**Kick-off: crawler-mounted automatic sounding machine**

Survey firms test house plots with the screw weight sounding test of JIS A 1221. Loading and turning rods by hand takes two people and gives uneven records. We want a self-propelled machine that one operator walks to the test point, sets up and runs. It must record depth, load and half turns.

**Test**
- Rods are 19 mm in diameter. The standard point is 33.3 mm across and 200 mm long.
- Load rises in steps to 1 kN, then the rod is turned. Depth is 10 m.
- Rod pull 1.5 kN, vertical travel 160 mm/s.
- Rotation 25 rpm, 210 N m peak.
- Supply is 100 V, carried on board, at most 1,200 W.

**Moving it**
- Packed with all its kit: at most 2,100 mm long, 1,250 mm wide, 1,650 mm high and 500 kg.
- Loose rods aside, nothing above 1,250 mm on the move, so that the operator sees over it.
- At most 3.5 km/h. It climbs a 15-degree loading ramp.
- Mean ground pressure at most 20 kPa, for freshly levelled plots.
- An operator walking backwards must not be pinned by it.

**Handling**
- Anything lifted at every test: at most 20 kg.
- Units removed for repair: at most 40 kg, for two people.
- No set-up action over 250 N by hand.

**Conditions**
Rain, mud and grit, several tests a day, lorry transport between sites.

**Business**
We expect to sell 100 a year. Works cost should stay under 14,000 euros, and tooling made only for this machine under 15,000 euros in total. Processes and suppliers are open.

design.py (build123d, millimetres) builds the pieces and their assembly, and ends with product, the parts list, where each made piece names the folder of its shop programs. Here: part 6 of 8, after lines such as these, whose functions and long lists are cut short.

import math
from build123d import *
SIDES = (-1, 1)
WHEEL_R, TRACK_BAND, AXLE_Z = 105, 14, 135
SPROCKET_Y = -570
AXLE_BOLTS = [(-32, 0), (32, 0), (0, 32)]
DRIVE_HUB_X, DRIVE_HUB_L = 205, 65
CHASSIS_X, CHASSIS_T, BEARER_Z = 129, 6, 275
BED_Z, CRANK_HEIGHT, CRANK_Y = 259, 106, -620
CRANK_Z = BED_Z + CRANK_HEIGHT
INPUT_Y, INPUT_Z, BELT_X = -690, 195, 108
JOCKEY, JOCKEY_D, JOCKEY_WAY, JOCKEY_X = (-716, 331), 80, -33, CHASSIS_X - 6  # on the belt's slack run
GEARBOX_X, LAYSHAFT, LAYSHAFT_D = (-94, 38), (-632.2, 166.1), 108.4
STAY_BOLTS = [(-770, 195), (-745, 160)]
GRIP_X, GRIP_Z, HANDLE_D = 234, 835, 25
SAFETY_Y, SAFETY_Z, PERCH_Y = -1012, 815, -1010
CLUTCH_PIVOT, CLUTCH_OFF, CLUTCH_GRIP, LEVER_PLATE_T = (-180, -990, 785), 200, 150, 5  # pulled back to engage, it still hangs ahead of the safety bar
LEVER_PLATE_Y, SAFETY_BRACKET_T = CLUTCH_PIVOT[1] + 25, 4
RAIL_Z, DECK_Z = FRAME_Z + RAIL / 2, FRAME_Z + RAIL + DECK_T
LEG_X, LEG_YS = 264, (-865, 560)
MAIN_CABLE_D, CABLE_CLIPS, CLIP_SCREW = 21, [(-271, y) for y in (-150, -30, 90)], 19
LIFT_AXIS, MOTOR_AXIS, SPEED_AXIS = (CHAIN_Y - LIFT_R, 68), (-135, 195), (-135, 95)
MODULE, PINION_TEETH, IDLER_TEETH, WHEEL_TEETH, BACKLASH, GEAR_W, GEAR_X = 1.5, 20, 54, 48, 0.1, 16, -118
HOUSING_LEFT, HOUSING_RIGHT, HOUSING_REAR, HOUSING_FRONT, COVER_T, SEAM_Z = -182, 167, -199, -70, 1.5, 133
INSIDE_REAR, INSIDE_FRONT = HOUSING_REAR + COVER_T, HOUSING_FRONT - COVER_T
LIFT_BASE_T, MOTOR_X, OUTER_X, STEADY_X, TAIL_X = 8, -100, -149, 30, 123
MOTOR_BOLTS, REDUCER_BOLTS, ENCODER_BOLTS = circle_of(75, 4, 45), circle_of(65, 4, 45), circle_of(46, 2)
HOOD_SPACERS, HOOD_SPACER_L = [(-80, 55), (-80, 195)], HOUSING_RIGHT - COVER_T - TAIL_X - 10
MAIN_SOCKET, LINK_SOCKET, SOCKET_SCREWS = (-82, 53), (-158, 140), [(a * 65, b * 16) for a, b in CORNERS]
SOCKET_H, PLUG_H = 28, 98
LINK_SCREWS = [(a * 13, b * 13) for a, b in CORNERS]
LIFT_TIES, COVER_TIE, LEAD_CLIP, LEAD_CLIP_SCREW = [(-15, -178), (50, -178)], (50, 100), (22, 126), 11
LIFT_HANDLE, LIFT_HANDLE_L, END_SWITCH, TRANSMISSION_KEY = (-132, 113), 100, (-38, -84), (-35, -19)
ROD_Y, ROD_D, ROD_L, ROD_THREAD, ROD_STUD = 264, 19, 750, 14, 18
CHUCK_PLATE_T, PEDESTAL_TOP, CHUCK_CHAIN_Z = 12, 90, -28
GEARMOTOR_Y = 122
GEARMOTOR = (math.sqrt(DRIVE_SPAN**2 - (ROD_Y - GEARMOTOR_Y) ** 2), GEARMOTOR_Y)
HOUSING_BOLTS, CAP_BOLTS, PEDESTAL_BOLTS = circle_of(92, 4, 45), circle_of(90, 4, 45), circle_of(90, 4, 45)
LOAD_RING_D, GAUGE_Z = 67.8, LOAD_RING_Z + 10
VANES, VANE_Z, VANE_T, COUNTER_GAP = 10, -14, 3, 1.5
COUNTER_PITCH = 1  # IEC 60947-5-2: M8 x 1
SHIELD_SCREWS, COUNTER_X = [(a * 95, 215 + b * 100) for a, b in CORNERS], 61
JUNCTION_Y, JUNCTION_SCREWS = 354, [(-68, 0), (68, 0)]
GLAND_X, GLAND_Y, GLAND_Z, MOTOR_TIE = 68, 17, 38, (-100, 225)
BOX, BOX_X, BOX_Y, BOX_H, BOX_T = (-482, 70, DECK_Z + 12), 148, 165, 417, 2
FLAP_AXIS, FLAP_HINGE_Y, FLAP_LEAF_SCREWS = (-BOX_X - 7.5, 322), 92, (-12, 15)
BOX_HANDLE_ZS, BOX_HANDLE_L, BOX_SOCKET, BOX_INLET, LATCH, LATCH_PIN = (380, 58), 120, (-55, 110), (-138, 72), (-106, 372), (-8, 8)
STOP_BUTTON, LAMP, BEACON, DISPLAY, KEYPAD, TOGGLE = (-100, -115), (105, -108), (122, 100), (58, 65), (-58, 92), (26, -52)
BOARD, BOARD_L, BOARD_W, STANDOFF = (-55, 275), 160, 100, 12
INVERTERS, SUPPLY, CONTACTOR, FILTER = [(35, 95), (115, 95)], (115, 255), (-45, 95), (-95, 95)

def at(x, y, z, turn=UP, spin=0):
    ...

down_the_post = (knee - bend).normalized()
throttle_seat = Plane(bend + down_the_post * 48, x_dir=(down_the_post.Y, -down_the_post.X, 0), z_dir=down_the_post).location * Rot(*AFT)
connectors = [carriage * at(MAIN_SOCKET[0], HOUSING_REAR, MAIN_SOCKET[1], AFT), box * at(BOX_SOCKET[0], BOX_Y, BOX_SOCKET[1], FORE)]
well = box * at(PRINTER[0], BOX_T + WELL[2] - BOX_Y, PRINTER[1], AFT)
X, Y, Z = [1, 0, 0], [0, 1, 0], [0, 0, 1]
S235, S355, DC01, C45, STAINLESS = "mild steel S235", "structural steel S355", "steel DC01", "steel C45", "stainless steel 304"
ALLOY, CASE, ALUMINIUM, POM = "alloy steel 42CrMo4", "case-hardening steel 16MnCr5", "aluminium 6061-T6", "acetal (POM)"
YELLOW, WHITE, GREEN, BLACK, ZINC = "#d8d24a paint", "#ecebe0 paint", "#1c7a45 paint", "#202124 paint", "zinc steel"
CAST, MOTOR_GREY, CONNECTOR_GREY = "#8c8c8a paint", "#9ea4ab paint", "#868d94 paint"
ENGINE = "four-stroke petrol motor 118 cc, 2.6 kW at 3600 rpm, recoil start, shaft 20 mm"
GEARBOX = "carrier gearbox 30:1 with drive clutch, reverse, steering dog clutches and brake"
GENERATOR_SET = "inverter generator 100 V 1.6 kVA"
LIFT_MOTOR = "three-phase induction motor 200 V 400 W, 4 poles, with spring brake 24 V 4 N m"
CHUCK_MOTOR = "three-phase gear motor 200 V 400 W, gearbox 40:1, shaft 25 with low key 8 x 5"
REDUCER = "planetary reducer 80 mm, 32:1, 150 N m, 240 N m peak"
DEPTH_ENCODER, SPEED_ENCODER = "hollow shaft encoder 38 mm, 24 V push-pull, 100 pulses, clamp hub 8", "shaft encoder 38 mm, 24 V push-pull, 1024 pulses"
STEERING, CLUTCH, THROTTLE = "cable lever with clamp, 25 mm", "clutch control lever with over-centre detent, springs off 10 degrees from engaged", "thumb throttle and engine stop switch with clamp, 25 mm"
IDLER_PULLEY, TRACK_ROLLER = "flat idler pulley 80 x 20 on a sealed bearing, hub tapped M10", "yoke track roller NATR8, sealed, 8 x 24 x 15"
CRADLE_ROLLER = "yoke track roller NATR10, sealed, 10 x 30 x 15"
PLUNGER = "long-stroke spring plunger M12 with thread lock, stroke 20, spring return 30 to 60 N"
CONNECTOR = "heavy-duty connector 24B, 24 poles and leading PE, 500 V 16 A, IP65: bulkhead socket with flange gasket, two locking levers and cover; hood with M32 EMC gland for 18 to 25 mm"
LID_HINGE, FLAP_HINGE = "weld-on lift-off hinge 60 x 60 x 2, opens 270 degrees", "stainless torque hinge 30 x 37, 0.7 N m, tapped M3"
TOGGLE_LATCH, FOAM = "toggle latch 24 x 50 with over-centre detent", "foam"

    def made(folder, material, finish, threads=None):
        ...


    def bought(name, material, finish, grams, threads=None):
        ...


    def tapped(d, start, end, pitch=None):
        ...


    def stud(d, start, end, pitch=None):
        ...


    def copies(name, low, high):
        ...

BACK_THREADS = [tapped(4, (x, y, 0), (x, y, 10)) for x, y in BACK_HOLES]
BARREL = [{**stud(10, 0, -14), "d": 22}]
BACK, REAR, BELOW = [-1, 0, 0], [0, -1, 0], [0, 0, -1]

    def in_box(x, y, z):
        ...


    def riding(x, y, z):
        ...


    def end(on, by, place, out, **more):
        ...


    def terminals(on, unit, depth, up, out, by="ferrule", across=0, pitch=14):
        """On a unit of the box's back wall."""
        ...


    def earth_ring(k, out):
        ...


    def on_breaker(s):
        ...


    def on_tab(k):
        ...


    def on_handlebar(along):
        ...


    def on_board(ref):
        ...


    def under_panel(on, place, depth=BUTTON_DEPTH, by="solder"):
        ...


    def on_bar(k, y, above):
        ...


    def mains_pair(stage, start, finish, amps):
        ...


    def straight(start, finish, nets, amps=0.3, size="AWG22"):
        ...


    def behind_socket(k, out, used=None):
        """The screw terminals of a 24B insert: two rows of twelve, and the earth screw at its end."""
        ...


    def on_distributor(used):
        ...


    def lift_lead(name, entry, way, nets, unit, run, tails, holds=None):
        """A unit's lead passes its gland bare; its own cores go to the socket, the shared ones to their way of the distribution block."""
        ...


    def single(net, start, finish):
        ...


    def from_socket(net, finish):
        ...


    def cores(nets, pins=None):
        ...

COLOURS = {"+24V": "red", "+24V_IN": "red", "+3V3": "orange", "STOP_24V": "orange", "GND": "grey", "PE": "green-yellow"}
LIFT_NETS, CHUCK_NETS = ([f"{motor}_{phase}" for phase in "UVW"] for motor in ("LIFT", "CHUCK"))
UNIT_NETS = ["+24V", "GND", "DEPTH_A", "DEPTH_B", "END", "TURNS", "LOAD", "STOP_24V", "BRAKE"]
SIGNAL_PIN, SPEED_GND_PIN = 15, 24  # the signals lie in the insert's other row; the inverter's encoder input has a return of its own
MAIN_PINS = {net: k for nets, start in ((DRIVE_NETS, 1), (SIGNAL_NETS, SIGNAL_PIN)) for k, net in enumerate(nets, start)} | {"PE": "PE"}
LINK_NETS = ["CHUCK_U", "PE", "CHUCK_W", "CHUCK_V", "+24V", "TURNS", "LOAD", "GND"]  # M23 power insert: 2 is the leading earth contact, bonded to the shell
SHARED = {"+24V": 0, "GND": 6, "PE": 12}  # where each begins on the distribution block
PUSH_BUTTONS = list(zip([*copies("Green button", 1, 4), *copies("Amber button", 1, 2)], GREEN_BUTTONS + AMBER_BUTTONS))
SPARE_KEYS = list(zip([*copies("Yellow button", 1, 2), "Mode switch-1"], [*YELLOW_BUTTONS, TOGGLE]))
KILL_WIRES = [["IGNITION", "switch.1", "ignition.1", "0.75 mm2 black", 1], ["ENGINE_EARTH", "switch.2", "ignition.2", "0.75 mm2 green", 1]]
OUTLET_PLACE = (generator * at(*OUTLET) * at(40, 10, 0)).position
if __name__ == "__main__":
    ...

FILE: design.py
    # Rails: 100 V 16 A from the generator, through the 15 A earth leakage breaker and the filter, to the supply and the contactor.
    #   24 V 3.2 A from the supply, fused on the processor board, which makes 5 V 0.5 A and 3.3 V from it.
    #   200 V 3 A three-phase from each inverter; both lie behind the contactor and take their orders over RS-485 (J5, J6).
    # Lift motor: inverter 1, main cable. Its speed encoder: inverter 1, main cable. Its brake, 0.5 A: Q2, J4, main cable.
    # Chuck motor: inverter 2, main cable, link cable. Load ring (through its amplifier) and turn counter: J4, by the same two cables.
    # Depth encoder and end switch: J4, main cable. Stop button: J2; it opens STOP_24V, so the contactor (Q1, J3) drops and the brake falls in.
    # Main and link cable are each one round hybrid cable: motor phases and screened signal pairs under an overall screen, which the EMC glands earth.
    # Protective earth runs through the connectors' own leading PE contacts, which also bond their hoods; each inverter has an earth wire as thick as its feed.
    # The petrol engine has its own magneto; the switch on the right handlebar earths it.
    harnesses = [
        {"name": "Inlet leads", "after": "Breaker-1",
         "ends": {"inlet": terminals("Mains inlet-1", BOX_INLET, 6, 0, BACK, pitch=6), "line": on_breaker(-1), "load": on_breaker(1),
                  "filter": terminals("Noise filter-1", FILTER, 30, 45, Z), "stud": earth_ring(1, Z)},
         "holds": {"low": {"tie": "Tie mount-5", "at": in_box(50, BOX_T + 10 - BOX_Y, 185), "along": X}, "high": {"tie": "Tie mount-6", "at": in_box(BOX_T + 10 - BOX_X, -35, 298), "along": Y}},
         "runs": [["inlet", 160, in_box(95, -148, 130), "low"], ["inlet", 100, in_box(112, BOX_INLET[0], 60), "stud"], ["filter", 120, "low"],
                  {"via": ["low", 305, in_box(-10, -125, 190), in_box(-100, -75, 215), in_box(-130, -70, 270), "high"], "cover": "sleeve"},
                  ["high", 95, "line"], ["high", 255, in_box(-110, 60, 305), in_box(-105, 140, 322), "load"]],
         "wires": [*mains_pair("IN", "inlet", "line", 12), *mains_pair("FUSED", "load", "filter", 12), ["PE", "inlet.3", "stud.1", "2.5 mm2 green-yellow"]]},
        {"name": "Filter leads", "after": "Breaker-1",
         "ends": {"filter": terminals("Noise filter-1", FILTER, 30, -45, BELOW), "contactor": terminals("Contactor-1", CONTACTOR, 45, -39, BELOW),
                  "supply": terminals("Power supply-1", SUPPLY, 97, -30, BACK), "stud": earth_ring(2, REAR)},
         "holds": {"fork": {"at": in_box(70, -68, 22), "along": X}, "bar": on_bar(0, -40, 8)},
         "runs": [["stud", 80, in_box(130, -85, 14), "filter"],
                  ["filter", 67, "fork"], ["contactor", 55, "fork"], ["fork", 185, in_box(-25, -90, 70), "bar"], {"via": ["bar", 265, in_box(-40, 30, 170), "supply"], "cover": "sleeve"}],
         "wires": [*mains_pair("CLEAN", "filter", "contactor", 12), *mains_pair("CLEAN", "contactor", "supply", 1),
                   ["PE", "stud.1", "filter.3", "2.5 mm2 green-yellow"], ["PE", "filter.3", "supply.3", "2.5 mm2 green-yellow"]]},
        {"name": "Inverter feed", "after": "Breaker-1",
         "ends": {"contactor": terminals("Contactor-1", CONTACTOR, 45, 39, Z), **{f"inverter{k}": terminals(f"Inverter-{k}", unit, 115, 64, Z) for k, unit in enumerate(INVERTERS, 1)},
                  "stud1": earth_ring(4, REAR), "stud2": earth_ring(5, REAR)},
         "runs": [["contactor", 165, in_box(66, -5, 200), "inverter1"], {"via": ["inverter1", 120, in_box(28, 75, 197), "inverter2"], "cover": "sleeve"},
                  ["inverter1", 150, "stud1"], ["inverter2", 150, "stud2"]],
         "wires": [*mains_pair("DRIVE", "contactor", "inverter1", 11), *mains_pair("DRIVE", "inverter1", "inverter2", 6),
                   *[["PE", f"stud{k}.1", f"inverter{k}.3", "2.5 mm2 green-yellow"] for k in (1, 2)]]},
        {"name": "Drive loom", "after": "Processor board-1",
         "ends": {"socket": behind_socket(2, REAR),
                  **{f"inverter{k}": terminals(f"Inverter-{k}", unit, 130, -45, BACK, "pluggable 5.08 3") | {"keyed": "coding pins"} for k, unit in enumerate(INVERTERS, 1)},
                  "feedback": terminals("Inverter-1", INVERTERS[0], 130, -15, BACK, "pluggable 3.81 3") | {"keyed": "coding pins"}, "board": on_board("J4"),
                  "stud": earth_ring(3, Y)},
         "holds": {"first": on_bar(0, 85, 9), "second": on_bar(0, 10, 9)},
         "runs": [["socket", 85, "first", 75, "second"], {"via": ["second", 295, in_box(-10, -33, 200), "board"], "cover": "spiral"},
                  ["first", 135, in_box(-35, 55, 65), "inverter2"], ["first", 105, "inverter1"], ["first", 90, "feedback"],
                  ["second", 285, in_box(-30, -20, 40), in_box(110, 25, 15), "stud"]],
         "wires": [*[from_socket(net, f"inverter{n}.{k}") for n, nets in ((1, LIFT_NETS), (2, CHUCK_NETS)) for k, net in enumerate(nets, 1)],
                   ["PE", "socket.PE", "stud.1", "1.5 mm2 green-yellow"], ["GND", f"socket.{SPEED_GND_PIN}", "feedback.3", "AWG22 grey", 0.5],
                   *[from_socket(net, f"board.{k}") for k, net in enumerate(UNIT_NETS, 1)], *[from_socket(net, f"feedback.{k}") for k, net in enumerate(("SPEED_A", "SPEED_B"), 1)]]},
        {"name": "Supply lead", "after": "Processor board-1", "ends": {"supply": terminals("Power supply-1", SUPPLY, 97, 30, BACK), "board": on_board("J1")},
         "runs": [{"via": ["supply", 190, in_box(25, 70, 285), "board"], "cover": "twisted"}], "wires": straight("supply", "board", ["+24V_IN", "GND"], 1.5)},
        {"name": "Coil lead", "after": "Processor board-1", "ends": {"board": on_board("J3"), "coil": terminals("Contactor-1", CONTACTOR, 60, 28, BACK)},
         "runs": [{"via": ["board", 180, in_box(50, -60, 175), "coil"], "cover": "twisted"}], "wires": straight("board", "coil", ["STOP_24V", "COIL"])},
        *[{"name": f"Bus lead {k}", "after": "Processor board-1",
           "ends": {"board": on_board(f"J{4 + k}"), "inverter": terminals(f"Inverter-{k}", unit, 130, 10, BACK, "pluggable 3.81 3")},
           "runs": [{"via": ["board", length, in_box(20, unit[0] - 50, 230), in_box(-22, unit[0] - 10, 150), "inverter"], "cover": "twisted"}],
           "wires": straight("board", "inverter", ["RS485_A", "RS485_B", "GND"], 0.05)} for k, unit, length in zip((1, 2), INVERTERS, (280, 295))],
        {"name": "Panel loom", "after": "@box panel",
         "ends": {**{ref: on_board(ref) for ref in ("J2", "J10", "J11")}, "stop": under_panel("Stop button-1", STOP_BUTTON), "lamp": under_panel("Power lamp-1", LAMP),
                  "alarm": under_panel("Alarm lamp-1", BEACON), **{f"button{k}": under_panel(*button) for k, button in enumerate(PUSH_BUTTONS, 1)}},
         "holds": {"bar": on_bar(1, -95, 7)},
         "runs": [["J2", 130, in_box(60, -130, 310), "bar"], ["J10", 135, in_box(60, -125, 310), "bar"], ["J11", 145, in_box(60, -120, 310), "bar"],
                  ["bar", 205, in_box(0, -65, 325), "stop"], ["bar", 155, in_box(60, -65, 335), "lamp"], ["bar", 250, in_box(70, 0, 345), "alarm"],
                  ["bar", 135, in_box(15, -70, 325), "button1"], ["bar", 110, in_box(36, -70, 325), "button2"], ["bar", 135, "button3"], ["bar", 160, "button4"],
                  ["bar", 195, "button5"], ["bar", 215, "button6"]],
         "wires": [*straight("J2", "stop", ["+24V", "STOP_24V"], 0.7), *straight("J11", "lamp", ["+24V", "GND"]),
                   ["+24V", "J11.4", "alarm.1", "AWG22 red", 0.1], ["ALARM", "J11.5", "alarm.2", "AWG22 blue", 0.1],
                   *[[net, f"J10.{2 * k - 2 + pin}", f"button{k}.{pin}", f"AWG24 {COLOURS.get(net, 'white')}", 0.01] for k in range(1, 7) for pin, net in ((1, f"BUTTON{k}"), (2, "GND"))]]},
        {"name": "Data loom", "after": "@box panel",
         "ends": {**{ref: on_board(ref) for ref in ("J7", "J8", "J9")}, "display": under_panel("Display-1", DISPLAY, 32, "JST XH 4"),
                  "keypad": under_panel("Keypad-1", (KEYPAD[0] + 26, KEYPAD[1] + 10), 14, "JST PH 4"), "printer": end("Printer-1", "JST XH 4", list((well * at(20, 10, BOX_T - 52)).position), Y, row=X, keyed="red housing")},
         "holds": {"bar": on_bar(1, 10, 7)},
         "runs": [["J7", 130, "bar"], ["J8", 135, "bar"], ["J9", 125, "bar"], *[{"via": ["bar", length, unit], "cover": "twisted"} for unit, length in (("display", 125), ("keypad", 180), ("printer", 190))]],
         "wires": [*straight("J7", "display", ["+24V", "GND", "DISPLAY_TX", "DISPLAY_RX"]), *straight("J8", "printer", ["+24V", "GND", "PRINTER_TX", "PRINTER_RX"]),
                   *straight("J9", "keypad", ["+3V3", "GND", "SCL", "SDA"], 0.01, "AWG24")]},
        {"name": "Key leads", "after": "Keypad-1",
         "ends": {"keypad": under_panel("Keypad-1", (KEYPAD[0] + 26, KEYPAD[1] - 25), 14, "JST XH 6"), **{f"key{k}": under_panel(*key) for k, key in enumerate(SPARE_KEYS, 1)}},
         "holds": {"fork": {"at": in_box(-63, -10, 392), "along": Y}},
         "runs": [["keypad", 100, "fork"], *[["fork", length, f"key{k}"] for k, length in enumerate((90, 80, 125), 1)]],
         "wires": [[net, f"keypad.{2 * k - 2 + pin}", f"key{k}.{pin}", f"AWG24 {COLOURS.get(net, 'white')}", 0.01] for k in (1, 2, 3) for pin, net in ((1, f"KEY{k}"), (2, "GND"))]},
        {"name": "Frame earth lead", "after": "@control box", "ends": {"box": on_tab(5), "tray": on_tab(6)},
         "runs": [["box", 110, "tray"]], "wires": [["PE", "box.1", "tray.1", "2.5 mm2 green-yellow"]]},
        *[{"name": f"{cover} earth lead", "after": f"@box {cover.lower()}", "ends": {"box": on_tab(fixed), "cover": on_tab(loose)},
           "runs": [["box", 170, "cover"]], "wires": [["PE", "box.1", "cover.1", "2.5 mm2 green-yellow"]]} for cover, fixed, loose in (("Panel", 2, 1), ("Door", 3, 4))],
        {"name": "Lift loom", "after": "@lift cover",
         "ends": {"socket": behind_socket(1, Y, [*[MAIN_PINS[net] for net in SHARED], SPEED_GND_PIN]), "block": on_distributor([*[way + 6 for way in SHARED.values()], SHARED["GND"] + 5])},
         "runs": [["socket", 104, "block"]],
         "wires": [*[from_socket(net, f"block.{way + 6}") for net, way in SHARED.items()], single("GND", f"socket.{SPEED_GND_PIN}", f"block.{SHARED['GND'] + 5}")]},
        lift_lead("Depth encoder lead", "depth", 1, ["+24V", "GND", "DEPTH_A", "DEPTH_B"], end("Depth encoder-1", "lead", riding(OUTER_X - 21, LIFT_AXIS[0], LIFT_AXIS[1] + 19), Z),
                  [120, riding(-170, -150, 125)], (110, 24)),
        lift_lead("Link socket lead", "link", 2, LINK_NETS, end("Link socket-1", "lead", riding(LINK_SOCKET[0], HOUSING_FRONT - 8, LINK_SOCKET[1]), REAR),
                  [145, riding(-150, -150, 136)], (97, 25)),
        lift_lead("Speed encoder lead", "speed", 3, ["+24V", "GND", "SPEED_A", "SPEED_B"], end("Speed encoder-1", "lead", riding(TAIL_X - 24, SPEED_AXIS[0] - 19, SPEED_AXIS[1]), REAR),
                  [140, riding(-25, -178, 122), "tie", 70], (68, 132), {"tie": {"tie": "Tie mount-3", "at": riding(COVER_TIE[0], INSIDE_REAR + 7.5, COVER_TIE[1] + 2.5), "along": X}}),
        lift_lead("End switch lead", "switch", 4, ["+24V", "GND", "END"], end("End switch-1", "lead", riding(END_SWITCH[0], END_SWITCH[1] - 14, LIFT_BASE_T + 5), REAR),
                  [112, riding(-10, -180, 114), "tie", 130, riding(82, -182, 55), "tie2", 66, "tie1", 105, riding(-45, -155, 16)], (74, 157),
                  {"tie": {"tie": "Tie mount-3", "at": riding(COVER_TIE[0], INSIDE_REAR + 7.5, COVER_TIE[1] - 2.5), "along": X},
                   **{f"tie{k}": {"tie": f"Tie mount-{k}", "at": riding(x, y, LIFT_BASE_T + 7.5), "along": X} for k, (x, y) in enumerate(LIFT_TIES, 1)}}),
        lift_lead("Lift motor lead", "motor", 5, [*LIFT_NETS, "PE", "STOP_24V", "BRAKE"], end("Lift motor-1", "lead", riding(MOTOR_X + 146, MOTOR_AXIS[0] - 78, MOTOR_AXIS[1] + 5), X),
                  [140, riding(-45, -187, 130), "clip", 175, riding(85, -190, 135), riding(88, -208, 175)], (71, 82),
                  {"clip": {"by": "Lead clip-1", "at": riding(LEAD_CLIP[0], INSIDE_REAR + 5.5, LEAD_CLIP[1] - LEAD_CLIP_SCREW), "along": X}}),
        {"name": "Chuck motor cable", "after": "Junction box-1",
         "ends": {"motor": end("Gearmotor-1", "mould", riding(GEARMOTOR[0] - 85, GEARMOTOR_Y, PEDESTAL_TOP + 74), BELOW),
                  "box": end("Junction box-1", "mould", riding(-GLAND_X, JUNCTION_Y - GLAND_Y, CHUCK_PLATE_T + GLAND_Z), BACK)},
         "holds": {"tie": {"tie": "Tie mount-4", "at": riding(*MOTOR_TIE, CHUCK_PLATE_T + 9), "along": Y}},
         "runs": [["motor", 210, "tie", 155, riding(-118, 300, 45), "box"]],
         "cables": [{"kind": "4x0.75 screened cable", "d": 6.8, "from": "motor", "to": "box", "cores": cores([*CHUCK_NETS, "PE"])}]},
        {"name": "Gauge cable", "after": "@load cell",
         "ends": {"gauge": end("Strain gauge-2", "mould", riding(34.5, ROD_Y, GAUGE_Z), X),
                  "box": end("Junction box-1", "mould", riding(GLAND_X, JUNCTION_Y + GLAND_Y, CHUCK_PLATE_T + GLAND_Z), X, after="Junction box-1")},
         "holds": {"seal": {"by": "Gauge grommet-1", "at": riding(50, ROD_Y, GAUGE_Z), "along": X, "after": "Gauge grommet-1"}},
         "runs": [["gauge", 15.5, "seal", 190, riding(122, 320, 60), "box"]],
         "cables": [{"kind": "4x0.14 screened cable", "d": 4, "from": "gauge", "to": "box", "cores": cores(["EXCITE+", "EXCITE-", "BRIDGE+", "BRIDGE-"])}]},
        {"name": "Counter cable", "after": "Junction box-1",
         "ends": {"counter": end("Turn counter-1", "mould", riding(COUNTER_X, ROD_Y, 24), Z),
                  "box": end("Junction box-1", "mould", riding(GLAND_X, JUNCTION_Y - GLAND_Y, CHUCK_PLATE_T + GLAND_Z), X)},
         "runs": [["counter", 120, riding(80, 285, 48), riding(96, 318, 48), "box"]],
         "cables": [{"kind": "3x0.14 cable", "d": 3, "from": "counter", "to": "box", "cores": cores(["+24V", "GND", "TURNS"])}]},
        {"name": "Link cable", "after": "Clamp knob-4",
         "ends": {"plug": end("Link socket-1", "M23 8", riding(LINK_SOCKET[0], HOUSING_FRONT + 18, LINK_SOCKET[1]), Y),
                  "box": end("Junction box-1", "mould", riding(-GLAND_X, JUNCTION_Y + GLAND_Y, CHUCK_PLATE_T + GLAND_Z), BACK)},
         "runs": [["plug", 450, riding(-170, 200, 110), riding(-160, 320, 75), "box"]],
         "cables": [{"kind": "8x0.25 screened hybrid cable, signals in screened twisted pairs", "d": 10, "from": "plug", "to": "box", "cores": cores(LINK_NETS)}]},
        {"name": "Main cable",
         "ends": {name: end(f"Main socket-{k}", "heavy-duty 24", list((place * at(0, 0, SOCKET_H + PLUG_H)).position), out, drawn=f"Main plug-{k}", amps=16)
                  for name, k, place, out in zip(("unit", "box"), (1, 2), connectors, (REAR, Y))},
         "holds": {f"clip{k}": {"by": f"Cable clip-{k}", "at": [x, y, DECK_Z + MAIN_CABLE_D / 2 + 1.5], "along": Y} for k, (x, y) in enumerate(CABLE_CLIPS, 1)},
         "runs": [["unit", 1550, [-100, -460, 760], [-260, -665, 745], [-330, -805, 700], [-330, -825, 585], [-290, -755, 495], [-240, -605, 445], [-250, -330, 350],
                   "clip1", 120, "clip2", 120, "clip3", 710, [-295, 340, 455], [-410, 480, 480], "box"]],
         "cables": [{"kind": "19x0.25 screened hybrid robot cable, signals in screened twisted pairs", "d": MAIN_CABLE_D, "from": "unit", "to": "box",
                     "cores": cores([*MAIN_PINS, "GND"], [*MAIN_PINS.values(), SPEED_GND_PIN])}]},
        {"name": "Engine stop lead", "after": "Throttle strap-1",
         "ends": {"switch": end("Throttle-1", "lead", list((throttle_seat * at(0, 20, 22)).position), list(down_the_post)),
                  "ignition": end("Crankcase-1", "bullet", [74, CRANK_Y + 72, CRANK_Z + 45], X, row=Z)},
         "holds": {f"tie{k + 1}": on_handlebar(90 + 150 * k) for k in range(4)},
         "runs": [{"via": ["switch", 75, "tie1", 150, "tie2", 150, "tie3", 150, "tie4", 140, [150, -505, 410], "ignition"], "cover": "sleeve"}],
         "wires": KILL_WIRES},
        {"name": "Mains cord",
         "ends": {"generator": end("Generator panel-1", "mould", list(OUTLET_PLACE), X, drawn="Mains plug-1"),
                  "inlet": end("Mains inlet-1", "M23 3", in_box(BOX_X + 10, *BOX_INLET), X, exit=REAR)},
         "runs": [["generator", 1235, [-325, -260, 440], [-335, -380, 375], [-290, -440, 385], [-225, -380, 385], [-235, -270, 380], [-290, -230, 378], [-330, -290, 385],
                   [-320, -400, 397], [-270, -430, 402], [-230, -350, 402], [-265, -220, 410], "inlet"]],
         "cables": [{"kind": "3x2 yellow cable", "d": 9, "colour": "yellow", "from": "generator", "to": "inlet",
                     "cores": [["L_IN", "1", "1", "black", 12], ["N_IN", "2", "2", "white", 12], ["PE", "3", "3", "green-yellow", 0]]}]},
    ]

    # Bowden cables of the carrier
    def bowden(*points):
        return {"d": 5, "finish": "black plastic", "through": [["carrier", list(point)] for point in points]}

    controls = [
        *[bowden((s * GRIP_X, PERCH_Y + 22, 815), (s * 228, -950, 808), (s * 186, -620, 480), (s * 158, -512, 350), (s * 112, -513, 285), (s * 108, -514, 235), (x, -540, 190))
          for s, x in zip(SIDES, GEARBOX_X)],
        bowden((CLUTCH_PIVOT[0], LEVER_PLATE_Y + LEVER_PLATE_T, CLUTCH_PIVOT[2]), (-181, -915, 778), (-186, -865, 700), (-200, -770, 470), (-140, -760, 330), (-125, -735, 235), (GEARBOX_X[0], -705, 215)),
        bowden((228, -868, 812), (203, -780, 700), (198, -680, 615), (196, -620, 560), (165, -545, 520), (125, -525, 510)),
    ]

    # Wire lanyards keep the rear sockets' wing screws from being lost
    def lanyard(side):
        way = [(side * 8, 41, 42), (side * 38, 34, 60), (side * 52, 18, 42), (side * 40, 6, 15)]
        return {"d": 1.5, "finish": "stainless steel", "through": [["carrier", [side * LEG_X + x, LEG_YS[0] + y, RAIL_Z + z]] for x, y, z in way]}

    product = {
        "name": "Crawler-mounted automatic screw weight sounding machine",
        "yearly": 100,
        "pieces": {
            "Chassis side": made("chassis_side", S235, GREEN),
            "Rocker shaft": made("rocker_shaft", S355, GREEN),
            "Rocker stop": made("rocker_stop", S355, GREEN),
            "Tension beam": made("tension_beam", S355, GREEN),
            "Jockey bracket": made("jockey_bracket", S235, GREEN),
            "Rear bearer": made("rear_bearer", S235, GREEN),
            "Front bearer": made("front_bearer", S235, GREEN),
            "Bearer sleeve": made("bearer_sleeve", S235, GREEN),
            "Handlebar seat": made("handlebar_seat", S235, GREEN),
            "Engine bed": made("engine_bed", S235, GREEN),
            "Left fender": made("left_fender", DC01, GREEN),
            "Right fender": made("right_fender", DC01, GREEN),
            "Right handlebar": made("right_handlebar", S355, GREEN),
            "Left handlebar": made("left_handlebar", S355, GREEN),
            "Handle bridge": made("handle_bridge", S235, GREEN),
            "Lever plate": made("lever_plate", S235, GREEN),
            "Lamp tab": made("lamp_tab", S235, GREEN),
            "Bumper": made("bumper", S235, GREEN),
            "Bumper stay": made("bumper_stay", S235, GREEN),
            "Shift gate": made("shift_gate", DC01, GREEN),
            "Guard stay": made("guard_stay", S235, GREEN),
            "Guard rim": made("guard_rim", DC01, BLACK),
            "Guard face": made("guard_face", DC01, BLACK),
            "Guard back": made("guard_back", DC01, BLACK),
            "Track sprocket": made("track_sprocket", S355, BLACK),
            "Sprocket hub": made("sprocket_hub", S355, BLACK),
            "Idler wheel": made("idler_wheel", S355, BLACK),
            "Idler hub": made("idler_hub", S355, BLACK),
            "Track roller": made("track_roller", C45, BLACK),
            "Wheel axle": made("wheel_axle", C45, ZINC),
            "Rocker plate": made("rocker_plate", S235, WHITE),
            "Rocker bush": made("rocker_bush", "phosphor bronze", "bronze"),
            "Rocker collar": made("rocker_collar", S235, ZINC),
            "Fork cheek": made("fork_cheek", S235, GREEN),
            "Fork base": made("fork_base", S235, GREEN),
            "Track": bought("rubber track 180 x 60 x 35, steel cored", "rubber", "#17181a rubber", 11500),
            "Gearbox": bought(GEARBOX, "aluminium", CAST, 8200, [tapped(8, (s * CHASSIS_X, y, z), (s * (CHASSIS_X - 12), y, z)) for s in SIDES for y, z in AXLE_BOLTS] + [tapped(8, (x, y - SPROCKET_Y, z - AXLE_Z), (x - s * 16, y - SPROCKET_Y, z - AXLE_Z)) for s, x in zip(SIDES, GEARBOX_X) for y, z in STAY_BOLTS]),
            "Gearbox axle": bought(GEARBOX, "steel", "steel", 1100, [tapped(10, (0, 0, DRIVE_HUB_L - 0.5), (0, 0, 40))]),
            "Gearbox input": bought(GEARBOX, "steel", "steel", 160, [tapped(8, (0, 0, 15.5), (0, 0, -3))]),
            "Gearbox layshaft": bought(GEARBOX, "steel", "steel", 1500),
            "Selector hub": bought(GEARBOX, "steel", BLACK, 90),
            "Selector pin": bought(GEARBOX, "steel", BLACK, 35, [tapped(10, (0, 0, -7), (0, 0, 7))]),
            "Shift lever": bought("gear lever handle 200 long, M10, with ball knob", "steel", BLACK, 170, [stud(10, -4, 7)]),
            "Crankcase": bought(ENGINE, "aluminium", CAST, 8800),
            "Crankshaft": bought(ENGINE, "steel", "steel", 350, [tapped(8, (0, 0, 15.5), (0, 0, -3))]),
            "Fan shroud": bought(ENGINE, "steel", "#a81820 paint", 1100),
            "Starter grip": bought(ENGINE, "PP", "black plastic", 40),
            "Fuel tank": bought(ENGINE, "steel", "#efeee8 paint", 1100),
            "Fuel cap": bought(ENGINE, "steel", "chrome", 80),
            "Air cleaner and silencer": bought(ENGINE, "steel", BLACK, 1500),
            "Engine pulley": bought("V-belt pulley A 80, bore 20, keyed", "cast iron", "blackened steel", 700),
            "Gearbox pulley": bought("V-belt pulley A 150, bore 15, keyed", "cast iron", "blackened steel", 1400),
            "V belt": bought("raw-edge cogged drive belt AX-28, 13 x 8, 3 kW on an 80 pulley at 3600 rpm", "rubber", "black rubber", 75),
            "Jockey pulley": bought(IDLER_PULLEY, "steel", ZINC, 300),
            "Jockey hub": bought(IDLER_PULLEY, "steel", ZINC, 50, [tapped(10, (0, 0, JOCKEY_X - BELT_X), (0, 0, -10))]),
            "Grip": bought("handlebar grip 25 x 130", "rubber", "black rubber", 60),
            "Lever perch": bought(STEERING, "aluminium", BLACK, 70),
            "Steering lever": bought(STEERING, "aluminium", BLACK, 60),
            "Throttle strap": bought(THROTTLE, "PA6", "black plastic", 8),
            "Throttle": bought(THROTTLE, "PA6", "black plastic", 80),
            "Clutch quadrant": bought(CLUTCH, "steel", BLACK, 150, [tapped(6, (0, 25, z), (0, 15, z)) for z in (-16, 16)]),
            "Clutch lever": bought(CLUTCH, "steel", BLACK, 90),
            "Clutch grip": bought("lever grip 12 x 62", "rubber", "#f0662a plastic", 15),
            "Safety bar": made("safety_bar", S235, "#a9b0bb paint"),
            "Right bar bracket": made("right_bar_bracket", S235, GREEN),
            "Left bar bracket": made("left_bar_bracket", S235, GREEN),
            "Bar striker": made("bar_striker", S235, "#a9b0bb paint"),
            "Striker pin": made("striker_pin", S235, "#a9b0bb paint"),
            "Plunger barrel": bought(PLUNGER, "steel", "blackened steel", 32, [stud(12, 26, -24)]),
            "Bar plunger": bought(PLUNGER, "steel", "steel", 6),
            "Bar collar": bought("clamp collar 14 x 26 x 9", "steel", ZINC, 25),
            "Shelf": made("shelf", S235, WHITE),
            "Rest base": made("rest_base", S235, WHITE),
            "Right rest upright": made("right_rest_upright", S355, WHITE),
            "Left rest upright": made("left_rest_upright", S355, WHITE),
            "Rest pad": made("rest_pad", POM, "#f4f4f2 plastic"),
            "Outer rail": made("outer_rail", S235, WHITE),
            "Inner rail": made("inner_rail", S235, WHITE),
            "Cross tube": made("cross_tube", S235, WHITE),
            "Frame sleeve": made("frame_sleeve", S235, WHITE),
            "End tie": made("end_tie", S235, WHITE),
            "Arm rail": made("arm_rail", S235, WHITE),
            "Arm tie": made("arm_tie", S235, WHITE),
            "Deck": made("deck", S235, WHITE),
            "Cable trough": made("cable_trough", DC01, WHITE),
            "Trough end": made("trough_end", DC01, WHITE),
            "Cable clip": bought("cable saddle clip for 21 mm, one screw", "PA6", "black plastic", 2),
            "Leg socket": made("leg_socket", S235, WHITE),
            "Front socket": made("front_socket", S235, WHITE),
            "Stow sleeve": made("stow_sleeve", S235, WHITE),
            "Stow post": made("stow_post", S235, WHITE),
            "Leg lug": made("leg_lug", S235, WHITE),
            "Socket ear": made("socket_ear", S235, WHITE),
            "Leg pin": bought("ball lock pin 10 x 30", "stainless steel", "stainless steel", 45),
            "Weight rail": made("weight_rail", S235, WHITE),
            "Weight stop": made("weight_stop", S235, WHITE),
            "Clamp boss": made("clamp_boss", S235, WHITE),
            "Tommy boss": made("tommy_boss", S235, WHITE),
            "Tommy screw": bought("tommy screw M12 x 30 with a 100 bar, DIN 6304", "steel", ZINC, 100, [stud(12, 0, -30)]),
            "Lifting eye": made("lifting_eye", S235, WHITE),
            "Cradle guide": made("cradle_guide", S235, WHITE),
            "Outrigger": made("outrigger", S235, WHITE),
            "Generator tray": made("generator_tray", DC01, WHITE),
            "Box tray": made("box_tray", DC01, WHITE),
            "Rack side": made("rack_side", DC01, WHITE),
            "Rack back": made("rack_back", DC01, WHITE),
            "Rack floor": made("rack_floor", DC01, WHITE),
            "Rod keeper": made("rod_keeper", DC01, WHITE),
            "Lower rack floor": made("lower_rack_floor", DC01, WHITE),
            "Tool pocket": made("tool_pocket", DC01, WHITE),
            "Tool pocket flank": made("tool_pocket_flank", DC01, WHITE),
            "Pocket cheek": made("pocket_cheek", DC01, WHITE),
            "Outer pocket cheek": made("outer_pocket_cheek", DC01, WHITE),
            "Pocket floor": made("pocket_floor", DC01, WHITE),
            "Long trim": bought("edge clip trim for 2 mm sheet, 315 long", "rubber EPDM", "black rubber", 30),
            "Short trim": bought("edge clip trim for 2 mm sheet, 92 long", "rubber EPDM", "black rubber", 9),
            "Leg tube": made("leg_tube", S235, ZINC),
            "Leg cap": bought("ribbed tube plug for 34 x 3.2", "LDPE", "black plastic", 5),
            "Foot plate": made("foot_plate", S235, ZINC),
            "Seat pad": made("seat_pad", POM, "#f4f4f2 plastic"),
            "Packing board": made("packing_board", "plywood", "#a8774a wood"),
            "Generator shell": bought(GENERATOR_SET, "PP", "#c81e2a plastic", 19000),
            "Generator exhaust cover": bought(GENERATOR_SET, "PP", "#26272a plastic", 900),
            "Generator panel": bought(GENERATOR_SET, "PP", "#26272a plastic", 1000),
            "Mains plug": bought("moulded angle plug JIS C 8303, 125 V 15 A, earthed", "PVC", "#d8a020 plastic", 35),
            "Generator cap": bought(GENERATOR_SET, "PP", "black plastic", 60),
            "Generator starter": bought(GENERATOR_SET, "PP", "black plastic", 25),
            "Generator switch": bought(GENERATOR_SET, "PP", "black plastic", 15),
            "Stand rail": made("stand_rail", S235, YELLOW),
            "Mast seat": made("mast_seat", S235, YELLOW),
            "Rod guide": made("rod_guide", S235, YELLOW),
            "Pivot bush": made("pivot_bush", "phosphor bronze", "bronze"),
            "Pivot shaft": made("pivot_shaft", STAINLESS, "stainless steel"),
            "Cradle roller": bought(CRADLE_ROLLER, "steel", "steel", 32),
            "Cradle roller hub": bought(CRADLE_ROLLER, "steel", "steel", 32),
            "Cradle latch": made("cradle_latch", S235, ZINC),
            "Latch screw": bought("shoulder screw DIN 923 M6 x 5", "steel", ZINC, 7, [stud(6, 0, -9)]),
            "Lock pin": bought("ball lock pin 12 x 80", "stainless steel", "stainless steel", 110),
            "Buffer": bought("rubber buffer 25 x 20, stud M6 x 10", "rubber", "black rubber", 20, [stud(6, 0, -10)]),
            "Mast foot": made("mast_foot", S235, YELLOW),
            "Mast tube": made("mast_tube", S235, YELLOW),
            "Chain nut strip": made("chain_nut_strip", S235, YELLOW),
            "Mast cap": made("mast_cap", S235, YELLOW),
            "Guide post": made("guide_post", S235, YELLOW),
            "Top bar": made("top_bar", S235, YELLOW),
            "Stop pad": {"bought": "FOOT 20x3"},
            "Bar cap": made("bar_cap", DC01, YELLOW),
            "Switch dog": made("switch_dog", S235, YELLOW),
            "Long dog": made("long_dog", S235, YELLOW),
            "Guide strip": made("guide_strip", C45, "#77797c steel"),
            "Chain strip": made("chain_strip", S235, BLACK),
            "Chain anchor": made("chain_anchor", S235, BLACK),
            "Lift chain": bought("roller chain JIS 50, 61 pitches, K-1 attachment every tenth link, laid as a rack", "steel", "blackened steel", 1100),
            "Guide cheek": made("guide_cheek", S235, YELLOW),
            "Roller bar": made("roller_bar", S235, YELLOW),
            "Beam tube": made("beam_tube", S235, YELLOW),
            "Beam end": made("beam_end", S235, YELLOW),
            "Collar": made("collar", S235, YELLOW),
            "Clamp lug": made("clamp_lug", S235, YELLOW),
            "Locating pin": bought("unthreaded weld stud 10 x 12", "mild steel", ZINC, 7),
            "Roller pin": made("roller_pin", ALLOY, ZINC),
            "Guide roller": bought(TRACK_ROLLER, "steel", "steel", 18),
            "Guide roller hub": bought(TRACK_ROLLER, "steel", "steel", 23),
            "Slide pad": made("slide_pad", POM, "#d8d24a plastic"),
            "Clamp block": made("clamp_block", S235, ZINC),
            "Clamp knob": bought("knurled knob screw M8 x 50", "steel", "#e0a030 plastic", 45, [stud(8, 0, -50)]),
            "Lift base": made("lift_base", S235, ZINC),
            "Hook strip": made("hook_strip", S235, ZINC),
            "Side guide": made("side_guide", S235, ZINC),
            "Motor plate": made("motor_plate", ALUMINIUM, "aluminium"),
            "Outer plate": made("outer_plate", ALUMINIUM, "aluminium"),
            "Steady plate": made("steady_plate", ALUMINIUM, "aluminium"),
            "Tail plate": made("tail_plate", ALUMINIUM, "aluminium"),
            "Lift motor": bought(LIFT_MOTOR, "aluminium", MOTOR_GREY, 7300, [tapped(6, (0, y, z), (12, y, z)) for y, z in MOTOR_BOLTS]),
            "Lift rotor": bought(LIFT_MOTOR, "steel", "steel", 450, [tapped(5, (0, 0, GEAR_W - 0.3), (0, 0, 2))]),
            "Motor pinion": made("motor_pinion", ALLOY, "blackened steel"),
            "Idler gear": made("idler_gear", ALLOY, "blackened steel"),
            "Idler sleeve": made("idler_sleeve", C45, "blackened steel"),
            "Hollow gear": made("hollow_gear", ALLOY, "blackened steel"),
            "Gear bush": made("gear_bush", "phosphor bronze", "bronze"),
            "One way clutch": bought("drawn cup roller clutch HF1616, 16 x 22 x 16", "steel", "steel", 14),
            "Transmission shaft": made("transmission_shaft", CASE, "steel"),
            "Reducer": bought(REDUCER, "steel", "black paint", 1900, [tapped(6, (x, y, 0), (x, y, 12)) for x, y in REDUCER_BOLTS]),
            "Reducer input": bought(REDUCER, "steel", "steel", 70),
            "Reducer output": bought(REDUCER, "steel", "steel", 550),
            "Lift sprocket": made("lift_sprocket", ALLOY, "blackened steel"),
            "Depth encoder": bought(DEPTH_ENCODER, "aluminium", "black plastic", 70),
            "Depth encoder hub": bought(DEPTH_ENCODER, "steel", "steel", 15),
            "Speed encoder": bought(SPEED_ENCODER, "aluminium", "black plastic", 90),
            "Speed encoder shaft": bought(SPEED_ENCODER, "steel", "steel", 20),
            "Encoder pulley": bought("timing pulley T2.5, 24 teeth, clamp hub, bore 8", "aluminium", "aluminium", 12),
            "Encoder belt": bought("timing belt T2.5, 260 x 6", "rubber", "black rubber", 3),
            "End switch": bought("flat inductive proximity switch 24 V, PNP, 5 mm", "PBT", "#e0a030 plastic", 25),
            "Lift cover": made("lift_cover", DC01, YELLOW),
            "Terminal box": made("terminal_box", DC01, YELLOW),
            "Terminal box end": made("terminal_box_end", DC01, YELLOW),
            "Seam tab": made("seam_tab", S235, YELLOW),

            "Cable gland M12": bought("cable gland M12 x 1.5, IP68, for 3 to 6.5 mm", "PA6", "black plastic", 4, [stud(12, 0, -8, 1.5)]),
            "Cable gland M16": bought("cable gland M16 x 1.5, IP68, for 5 to 10 mm", "PA6", "black plastic", 7, [stud(16, 0, -8, 1.5)]),
            "Gland nut M12": bought("gland lock nut M12 x 1.5", "PA6", "black plastic", 1, [tapped(12, (0, 0, 0), (0, 0, 4), 1.5)]),
            "Gland nut M16": bought("gland lock nut M16 x 1.5", "PA6", "black plastic", 1, [tapped(16, (0, 0, 0), (0, 0, 4), 1.5)]),
            "Lead clip": bought("cable saddle clip for 8 mm, one screw", "PA6", "black plastic", 1),
            "Distribution block": bought("push-in distribution block, 3 x 6 ways for 0.14 to 1.5 mm2, 500 V, adhesive base", "PA6 V0", "grey plastic", 15),
            "Gear hood": made("gear_hood", DC01, YELLOW),
            "Gear hood side": made("gear_hood_side", DC01, YELLOW),
            "Belt hood": made("belt_hood", DC01, YELLOW),
            "Belt hood side": made("belt_hood_side", DC01, YELLOW),
            "Hood spacer": bought("hexagon spacer M4 x 32.5, male and female", "brass", "nickel", 11, [stud(4, 0, -8), tapped(4, (0, 0, HOOD_SPACER_L), (0, 0, HOOD_SPACER_L - 10))]),
            "Lift handle": bought("bow handle 8 x 100, tapped M4", "steel", "chrome", 65, [tapped(4, (0, s * LIFT_HANDLE_L / 2, 0), (0, s * LIFT_HANDLE_L / 2, 10)) for s in SIDES]),
            "Main socket": bought(CONNECTOR, "aluminium", CONNECTOR_GREY, 300),
            "Socket cover": bought(CONNECTOR, "PA6", "#868d94 plastic", 40),
            "Main plug": bought(CONNECTOR, "aluminium", CONNECTOR_GREY, 330),
            "Link socket": bought("circular flange socket M23, 7 poles and leading PE, 250 V 8 A, IP67, with potted lead", "zinc", "nickel", 50, [tapped(3, (x, y, 0), (x, y, 5)) for x, y in LINK_SCREWS]),
            "Chuck plate": made("chuck_plate", S235, YELLOW),
            "Weight horn": made("weight_horn", STAINLESS, "stainless steel"),
            "Chuck handle": made("chuck_handle", STAINLESS, "stainless steel"),
            "Chuck housing": made("chuck_housing", C45, "#55504a steel"),
            "Chuck cap": made("chuck_cap", C45, ZINC),
            "Spindle": made("spindle", ALLOY, "blackened steel"),
            "Load ring": made("load_ring", ALLOY, "nickel"),
            "Strain gauge": bought("foil strain gauge half bridge, 350 ohm", "polyimide", "#c07820 plastic", 0.1),
            "Gauge grommet": bought("sealing grommet for a 4 mm cable in a 7 mm hole", "rubber NBR", "black rubber", 1),
            "Pressure plate": made("pressure_plate", C45, "blackened steel"),
            "Spring seat": made("spring_seat", STAINLESS, "stainless steel"),
            "Spindle O ring": {"bought": "ORING 35x1.5"},
            "Sleeve spring": made("sleeve_spring", "spring steel", "blackened steel"),
            "Chuck sleeve": made("chuck_sleeve", CASE, "#4a4a4e steel"),
            "Sleeve bush": made("sleeve_bush", "phosphor bronze", "bronze"),
            "Sleeve retainer": made("sleeve_retainer", S235, "#4a4a4e steel"),
            "Chuck ball": {"bought": "BALL 12"},
            "Spindle lock nut": bought("self-locking bearing lock nut M40 x 1.5, 58 x 9", "steel", "steel", 85, [{**tapped(6, (0, 0, 0), (0, 0, 9)), "d": 40, "pitch": 1.5}]),
            "Shaft seal": bought("rotary shaft seal 45 x 62 x 7, type A, nbr", "rubber NBR", "black rubber", 20),
            "Pedestal": made("pedestal", ALUMINIUM, "aluminium"),
            "Drive shaft": made("drive_shaft", ALLOY, "blackened steel"),
            "Chuck clutch": bought("sprag clutch CSK25PP, 25 x 52 x 15, both rings keyed", "steel", "steel", 140),
            "Gearmotor": bought(CHUCK_MOTOR, "aluminium", MOTOR_GREY, 8600, [tapped(8, (x, y, 0), (x, y, 14)) for x, y in PEDESTAL_BOLTS]),
            "Gearmotor shaft": bought(CHUCK_MOTOR, "steel", "steel", 280),
            "Drive sprocket": bought("sprocket 08B-1, 15 teeth, bore 25, keyway 8", "steel", "steel", 250),
            "Chuck sprocket": bought("sprocket 08B-1, 30 teeth, bore 40, keyway 12", "steel", "steel", 800),
            "Chuck chain": bought("roller chain 08B-1, simplex, 46 pitches", "steel", "grey steel", 410),
            "Mud shield": made("mud_shield", DC01, YELLOW),
            "Shield end": made("shield_end", DC01, YELLOW),
            "Vane wheel": made("vane_wheel", S235, BLACK),
            "Turn counter": bought("inductive proximity switch M8 x 1, 24 V, PNP, 3 mm", "stainless steel", "nickel", 20, [stud(8, 12, VANE_Z + VANE_T + COUNTER_GAP, COUNTER_PITCH)]),
            "Junction box": bought("junction box IP65 with strain gauge amplifier, 24 V, 0 to 10 V out; EMC glands M20 for 7 to 12 mm and M16 for 4.5 to 9, two glands M12 for 2 to 5", "aluminium", YELLOW, 420),
            "Tie mount": bought("adhesive cable tie mount 19 x 19", "PA6", "black plastic", 1),
            "Square weight": made("square_weight", S235, YELLOW),
            "Octagon weight": made("octagon_weight", S235, YELLOW),
            "Weight handle": made("weight_handle", S235, YELLOW),
            "Rod": made("rod", ALLOY, "#b9bbc0 steel", [stud(ROD_THREAD, ROD_L + 4, ROD_L + ROD_STUD), tapped(ROD_THREAD, (0, 0, 0), (0, 0, ROD_STUD + 7))]),
            "Screw point": bought("screw point JIS A 1221, 33.3 x 200, stud M14", "hardened steel", "#6a6a6e steel", 480, [stud(ROD_THREAD, 0, ROD_STUD)]),
            "Box body": made("box_body", DC01, YELLOW),
            "Box end": made("box_end", DC01, YELLOW),
            "Tie bar": made("tie_bar", S235, YELLOW),
            "Box back": made("box_back", DC01, YELLOW),
            "Box panel": made("box_panel", DC01, YELLOW),
            "Box door": made("box_door", DC01, YELLOW),
            "Earth tab": bought("weld-on earth tab 6.3 x 0.8", "mild steel", "steel", 1),
            "Earth stud": bought("weld stud M4 x 14, copper-plated steel", "mild steel", "copper", 2, [stud(4, 1, 14)]),
            "Box rim": made("box_rim", DC01, YELLOW),
            "Printer well": made("printer_well", DC01, YELLOW),
            "Panel screw": bought("low head shoulder screw M4 x 6, shoulder 7 x 4", "steel", ZINC, 3, [stud(4, 0, -6)]),
            "Breaker bracket": made("breaker_bracket", DC01, YELLOW),
            "Vent hood": made("vent_hood", DC01, YELLOW),
            "Vent baffle": made("vent_baffle", DC01, YELLOW),
            "Panel gasket": made("panel_gasket", FOAM, "black rubber"),
            "Door gasket": made("door_gasket", FOAM, "black rubber"),
            "Flap gasket": made("flap_gasket", FOAM, "black rubber"),
            "Breaker flap": made("breaker_flap", "acrylic", "#3a2018 plastic"),
            "Flap hinge": bought(FLAP_HINGE, "stainless steel", "chrome", 14, [tapped(3, (7.5, s * 8, FLAP_LEAF_SCREWS[0]), (4.5, s * 8, FLAP_LEAF_SCREWS[0])) for s in SIDES]),
            "Flap leaf": bought(FLAP_HINGE, "stainless steel", "chrome", 13, [tapped(3, (2.5, s * 8, FLAP_LEAF_SCREWS[1]), (-0.5, s * 8, FLAP_LEAF_SCREWS[1])) for s in SIDES]),
            "Flap knob": bought("knob 15 x 15, brass insert M3", "PA6", "black plastic", 3, [tapped(3, (0, 0, 0), (0, 0, 8))]),
            "Flap magnet": bought("neodymium disc magnet 20 x 2, N45, nickel-plated, 25 N on steel", "steel", "nickel", 5),
            "Hinge rail": made("hinge_rail", DC01, YELLOW),
            "Box lid": made("box_lid", DC01, YELLOW),
            "Lid hinge": bought(LID_HINGE, "mild steel", YELLOW, 36),
            "Lid leaf": bought(LID_HINGE, "mild steel", YELLOW, 30),
            "Lid buffer": bought("rubber buffer 16 x 40", "rubber EPDM", "black rubber", 9),
            "Box handle": bought("bow handle 16 x 120, tapped M5", "aluminium", "aluminium", 90, [tapped(5, (s * BOX_HANDLE_L / 2, 0, 0), (s * BOX_HANDLE_L / 2, 0, 10)) for s in SIDES]),
            "Lid latch": bought(TOGGLE_LATCH, "stainless steel", "chrome", 18, [tapped(3, (0, s * 8, 0), (0, s * 8, 4)) for s in SIDES]),
            "Latch hook": bought(TOGGLE_LATCH, "stainless steel", "chrome", 14),
            "Box foot": bought("rubber mount 25 x 10, stud M6 and steel insert M6", "rubber", "black rubber", 18, [stud(6, 0, -7), tapped(6, (0, 0, 10), (0, 0, 3))]),
            "Mains inlet": bought("circular flange inlet M23, 3 poles 125 V 20 A", "zinc", "nickel", 50, [tapped(3, (x, y, 0), (x, y, 5)) for x, y in LINK_SCREWS]),
            "Stop button": bought("one-piece mushroom emergency stop switch, 22 mm, latching, NC, 24 V 3 A, IP65", "PA6", "#d02028 plastic", 35, BARREL),
            "Green button": bought("push button 22 mm with boot, green, 1 NO", "PA6", "#6fae84 plastic", 25, BARREL),
            "Amber button": bought("push button 22 mm with boot, amber, 1 NO", "PA6", "#d09a78 plastic", 25, BARREL),
            "Yellow button": bought("push button 22 mm with boot, yellow, 1 NO", "PA6", "#cdb560 plastic", 25, BARREL),
            "Mode switch": bought("toggle switch 22 mm with boot, on-off, IP65", "PA6", "black plastic", 25, BARREL),
            "Power lamp": bought("pilot lamp 22 mm, white, 24 V, IP65", "PC", "#f0e8e0 plastic", 20, BARREL),
            "Alarm lamp": bought("buzzer lamp 22 mm, red, 24 V, IP65", "PC", "#6a2018 plastic", 25, BARREL),
            "Ring nut": bought("panel ring nut M22 x 1.5", "PA6", "black plastic", 2, [{**BARREL[0], "male": False, "to": [0, 0, -6]}]),
            "Display": bought("colour display 5 inch, serial, 24 V, card slot, panel clips, front IP65 with bezel gasket", "ABS", "#4c5258 plastic", 300),
            "Keypad": bought("membrane keypad 4 x 4, serial, three spare key inputs, panel clips, front IP65 with bezel gasket", "ABS", "#8a8c92 plastic", 90),
            "Printer": bought("thermal panel printer 58 mm, front loading, serial, 24 V, panel clips, bezel gasket", "ABS", "#b4b6b8 plastic", 350),
            "Inverter": bought("vector inverter 400 W, 100 V single phase in, 200 V 3 A out, braking resistor, encoder input, RS-485", "PC-ABS", "#33363a plastic", 1100, BACK_THREADS),
            "Power supply": bought("enclosed power supply 100 V in, 24 V 3.2 A out", "aluminium", "aluminium", 300, BACK_THREADS),
            "Contactor": bought("contactor 2 poles 20 A, coil 24 V 3 W", "PA6", "#c8c8c4 plastic", 350, BACK_THREADS),
            "Noise filter": bought("mains filter 250 V 20 A", "steel", "nickel", 300, BACK_THREADS),
            "Breaker": bought("earth leakage circuit breaker 2 poles 15 A 30 mA, main switch", "PA6", "#e4e4e0 plastic", 220, BACK_THREADS),
            "Board spacer": bought("hexagon standoff M3 x 12, tapped through", "brass", "brass", 2, [tapped(3, (0, 0, 0), (0, 0, STANDOFF))]),
            "Processor board": made("processor_board", "FR4", "#1c6a38 plastic"),
            "End washer 8.4x24x2": bought("washer 8.4 x 24 x 2", "steel", ZINC, 6.2),
            "Bolt M8x16": {"bought": "ISO4017 M8x16", "finish": ZINC},
            "End washer 10.5x35x3": bought("washer 10.5 x 35 x 3", "steel", ZINC, 20.6),
            "Bolt M10x20": {"bought": "ISO4017 M10x20", "finish": ZINC},
            "Outer ring 6004": {"bought": "BEARING 6004"},
            "Inner ring 6004": {"bought": "BEARING 6004"},
            "Spacer 20x26x4": bought("spacer ring 20 x 26 x 4", "steel", ZINC, 6.8),
            "Seal sleeve": bought("spacer ring 20 x 25 x 11, ground", "stainless steel", "stainless steel", 15.3),
            "Wheel seal": bought("rotary shaft seal 25 x 42 x 7, type AS with dust lip, nbr", "rubber NBR", "black rubber", 11),
            "Bolt M12x100": {"bought": "ISO4017 M12x100", "finish": ZINC},
            "Nut M12": {"bought": "ISO4032 M12", "finish": ZINC},
            "Clinch nut M6": {"bought": "CLINCH M6", "finish": ZINC},
            "Clinch nut M5": {"bought": "CLINCH M5", "finish": ZINC},
            "Bolt M8x70": {"bought": "ISO4017 M8x70", "finish": ZINC},
            "Lock nut M8": {"bought": "ISO7040 M8", "finish": ZINC},
            "End washer 8.4x17x2": bought("washer 8.4 x 17 x 2", "steel", ZINC, 2.7),
            "Bolt M8x25": {"bought": "ISO4017 M8x25", "finish": ZINC},
            "Button screw M10x25": {"bought": "ISO7380 M10x25", "finish": ZINC},
            "Cap screw M6x8": {"bought": "ISO4762 M6x8", "finish": ZINC},
            "Bolt M8x30": {"bought": "ISO4017 M8x30", "finish": ZINC},
            "Cap screw M6x12": {"bought": "ISO4762 M6x12", "finish": ZINC},
            "Button screw M8x25": {"bought": "ISO7380 M8x25", "finish": ZINC},
            "Bolt M6x16": {"bought": "ISO4017 M6x16", "finish": ZINC},
            "Lock nut M6": {"bought": "ISO7040 M6", "finish": ZINC},
            "Countersunk screw M6x25": {"bought": "ISO10642 M6x25", "finish": ZINC},
            "Bolt M10x35": {"bought": "ISO4017 M10x35", "finish": ZINC},
            "Lock nut M10": {"bought": "ISO7040 M10", "finish": ZINC},
            "Wing screw M8x20": bought("wing screw M8 x 20, DIN 316, zinc steel", "steel", ZINC, 25, [stud(8, 0, -20)]),
            "Circlip 8": bought("shaft circlip DIN 471 8 x 0.8, groove 7.6 x 0.9", "spring steel", "blackened steel", 0.2),
            "End washer 6.2x20x0.5": bought("washer 6.2 x 20 x 0.5", "steel", ZINC, 1.1),
            "Button screw M3x6": {"bought": "ISO7380 M3x6", "finish": ZINC},
            "Button screw M5x8": {"bought": "ISO7380 M5x8", "finish": ZINC},
            "Countersunk screw M6x16": {"bought": "ISO10642 M6x16", "finish": ZINC},
            "Countersunk screw M5x16": {"bought": "ISO10642 M5x16", "finish": BLACK},  # black zinc flake
            "Dowel 4x16": {"bought": "ISO2338 4x16"},
            "Bolt M10x30": {"bought": "ISO4017 M10x30", "finish": ZINC},
            "Circlip 16": bought("shaft circlip DIN 471 16 x 1, groove 15.2 x 1.1", "spring steel", "blackened steel", 0.8),
            "Key 4x4x16": bought("round-ended shaft key JIS B 1301, 4 x 4 x 16", "steel", "steel", 2),
            "Outer ring 6001": {"bought": "BEARING 6001"},
            "Inner ring 6001": {"bought": "BEARING 6001"},
            "End washer 4.3x18x2": bought("washer 4.3 x 18 x 2", "steel", ZINC, 3.8),
            "Button screw M4x12": {"bought": "ISO7380 M4x12", "finish": ZINC},
            "Button screw M4x10": {"bought": "ISO7380 M4x10", "finish": ZINC},
            "Button screw M4x8": {"bought": "ISO7380 M4x8", "finish": ZINC},
            "Button screw M4x16": {"bought": "ISO7380 M4x16", "finish": ZINC},
            "Countersunk screw M5x20": {"bought": "ISO10642 M5x20", "finish": ZINC},
            "Cap screw M6x20": {"bought": "ISO4762 M6x20", "finish": ZINC},
            "End washer 5.3x20x1.5": bought("washer 5.3 x 20 x 1.5", "steel", ZINC, 3.4),
            "Cap screw M5x12": {"bought": "ISO4762 M5x12", "finish": ZINC},
            "End washer 6.4x16x1.6": bought("washer 6.4 x 16 x 1.6", "steel", ZINC, 2.1),
            "Cap screw M6x35": {"bought": "ISO4762 M6x35", "finish": ZINC},
            "Circlip 20": bought("shaft circlip DIN 471 20 x 1.2, groove 19 x 1.3", "spring steel", "blackened steel", 1.3),
            "Button screw M3x10": {"bought": "ISO7380 M3x10", "finish": ZINC},
            "Cap screw M6x25": {"bought": "ISO4762 M6x25", "finish": ZINC},
            "Roller outer ring": bought("cylindrical roller bearing NU1008, 40 x 68 x 15", "steel", "steel", 130),
            "Roller inner ring": bought("cylindrical roller bearing NU1008, 40 x 68 x 15", "steel", "steel", 70),
            "Angular outer ring": bought("angular contact ball bearing 7008, 40 x 68 x 15", "steel", "steel", 130),
            "Angular inner ring": bought("angular contact ball bearing 7008, 40 x 68 x 15", "steel", "steel", 70),
            "Spacer 40.3x48x15": bought("spacer ring 40.3 x 48 x 15", "steel", ZINC, 62.8),
            "Button screw M4x20": {"bought": "ISO7380 M4x20", "finish": ZINC},
            "Outer ring 6005": {"bought": "BEARING 6005"},
            "Inner ring 6005": {"bought": "BEARING 6005"},
            "Key 6x6x25": bought("round-ended shaft key JIS B 1301, 6 x 6 x 25", "steel", "steel", 7),
            "Bolt M8x100": {"bought": "ISO4017 M8x100", "finish": ZINC},
            "Spacer 25x31x7": bought("spacer ring 25 x 31 x 7", "steel", ZINC, 14.5),
            "Key 8x7x25": bought("round-ended shaft key JIS B 1301, 8 x 7 x 25", "steel", "steel", 10),
            "Circlip 25": bought("shaft circlip DIN 471 25 x 1.2, groove 23.9 x 1.3", "spring steel", "blackened steel", 1.8),
            "Key 12x8x28": bought("round-ended shaft key JIS B 1301, 12 x 8 x 28", "steel", "steel", 19),
            "Circlip 40": bought("shaft circlip DIN 471 40 x 1.75, groove 37.5 x 1.85", "spring steel", "blackened steel", 6),
            "Circlip 35": bought("shaft circlip DIN 471 35 x 1.5, groove 33 x 1.6", "spring steel", "blackened steel", 4.1),
            "Clinch nut M4": {"bought": "CLINCH M4", "finish": ZINC},
            "Wing screw M6x8": bought("wing screw M6 x 8, DIN 316, zinc steel", "steel", ZINC, 14, [stud(6, 0, -8)]),
            "Spacer 4.3x9x2": bought("spacer ring 4.3 x 9 x 2", "steel", ZINC, 0.8),
            "Button screw M5x10": {"bought": "ISO7380 M5x10", "finish": ZINC},
            "Nut M4": {"bought": "ISO4032 M4", "finish": ZINC},
        },
        "bodies": {
            "carrier": ["Engine bed-1"],
            "left sprocket": ["Gearbox axle-1", "Sprocket hub-1", "Track sprocket-1", "End washer 10.5x35x3-1", "Bolt M10x20-1"],
            "right sprocket": ["Gearbox axle-2", "Sprocket hub-2", "Track sprocket-2", "End washer 10.5x35x3-2", "Bolt M10x20-2"],
            "gearbox input": ["Gearbox input-1", "Gearbox pulley-1", "End washer 8.4x24x2-1", "Bolt M8x16-1"],
            "layshaft": ["Gearbox layshaft-1"],
            "selector": ["Selector hub-1"],
            "shift lever": ["Selector pin-1", "Shift lever-1"],
            "left idler": ["Idler hub-1", "Idler wheel-1", *copies("Outer ring 6004", 1, 2), *copies("Wheel seal", 1, 2)],
            "right idler": ["Idler hub-2", "Idler wheel-2", *copies("Outer ring 6004", 3, 4), *copies("Wheel seal", 3, 4)],
            "roller 1": [*copies("Outer ring 6004", 5, 6), *copies("Wheel seal", 5, 6), "Track roller-1"],
            "roller 2": [*copies("Outer ring 6004", 7, 8), *copies("Wheel seal", 7, 8), "Track roller-2"],
            "roller 3": [*copies("Outer ring 6004", 9, 10), *copies("Wheel seal", 9, 10), "Track roller-3"],
            "roller 4": [*copies("Outer ring 6004", 11, 12), *copies("Wheel seal", 11, 12), "Track roller-4"],
            "left rocker": [
                *copies("Bolt M10x20", 7, 10), *copies("Wheel axle", 3, 4), *copies("Inner ring 6004", 5, 8), *copies("Seal sleeve", 5, 8), "Rocker plate-1",
                "Rocker plate-3", *copies("Rocker bush", 1, 2),
            ],
            "right rocker": [
                *copies("Bolt M10x20", 11, 14), *copies("Wheel axle", 5, 6), *copies("Inner ring 6004", 9, 12), *copies("Seal sleeve", 9, 12), "Rocker plate-2",
                "Rocker plate-4", *copies("Rocker bush", 3, 4),
            ],
            "crankshaft": ["End washer 8.4x24x2-6", "Bolt M8x16-12", "Crankshaft-1", "Engine pulley-1"],
            "jockey": ["Jockey pulley-1"],
            "safety bar": ["Safety bar-1", "Bar striker-1", "Striker pin-1", *copies("Bar collar", 1, 2)],
            "left steering lever": ["Steering lever-1"],
            "right steering lever": ["Steering lever-2"],
            "clutch lever": ["Clutch lever-1", "Clutch grip-1"],
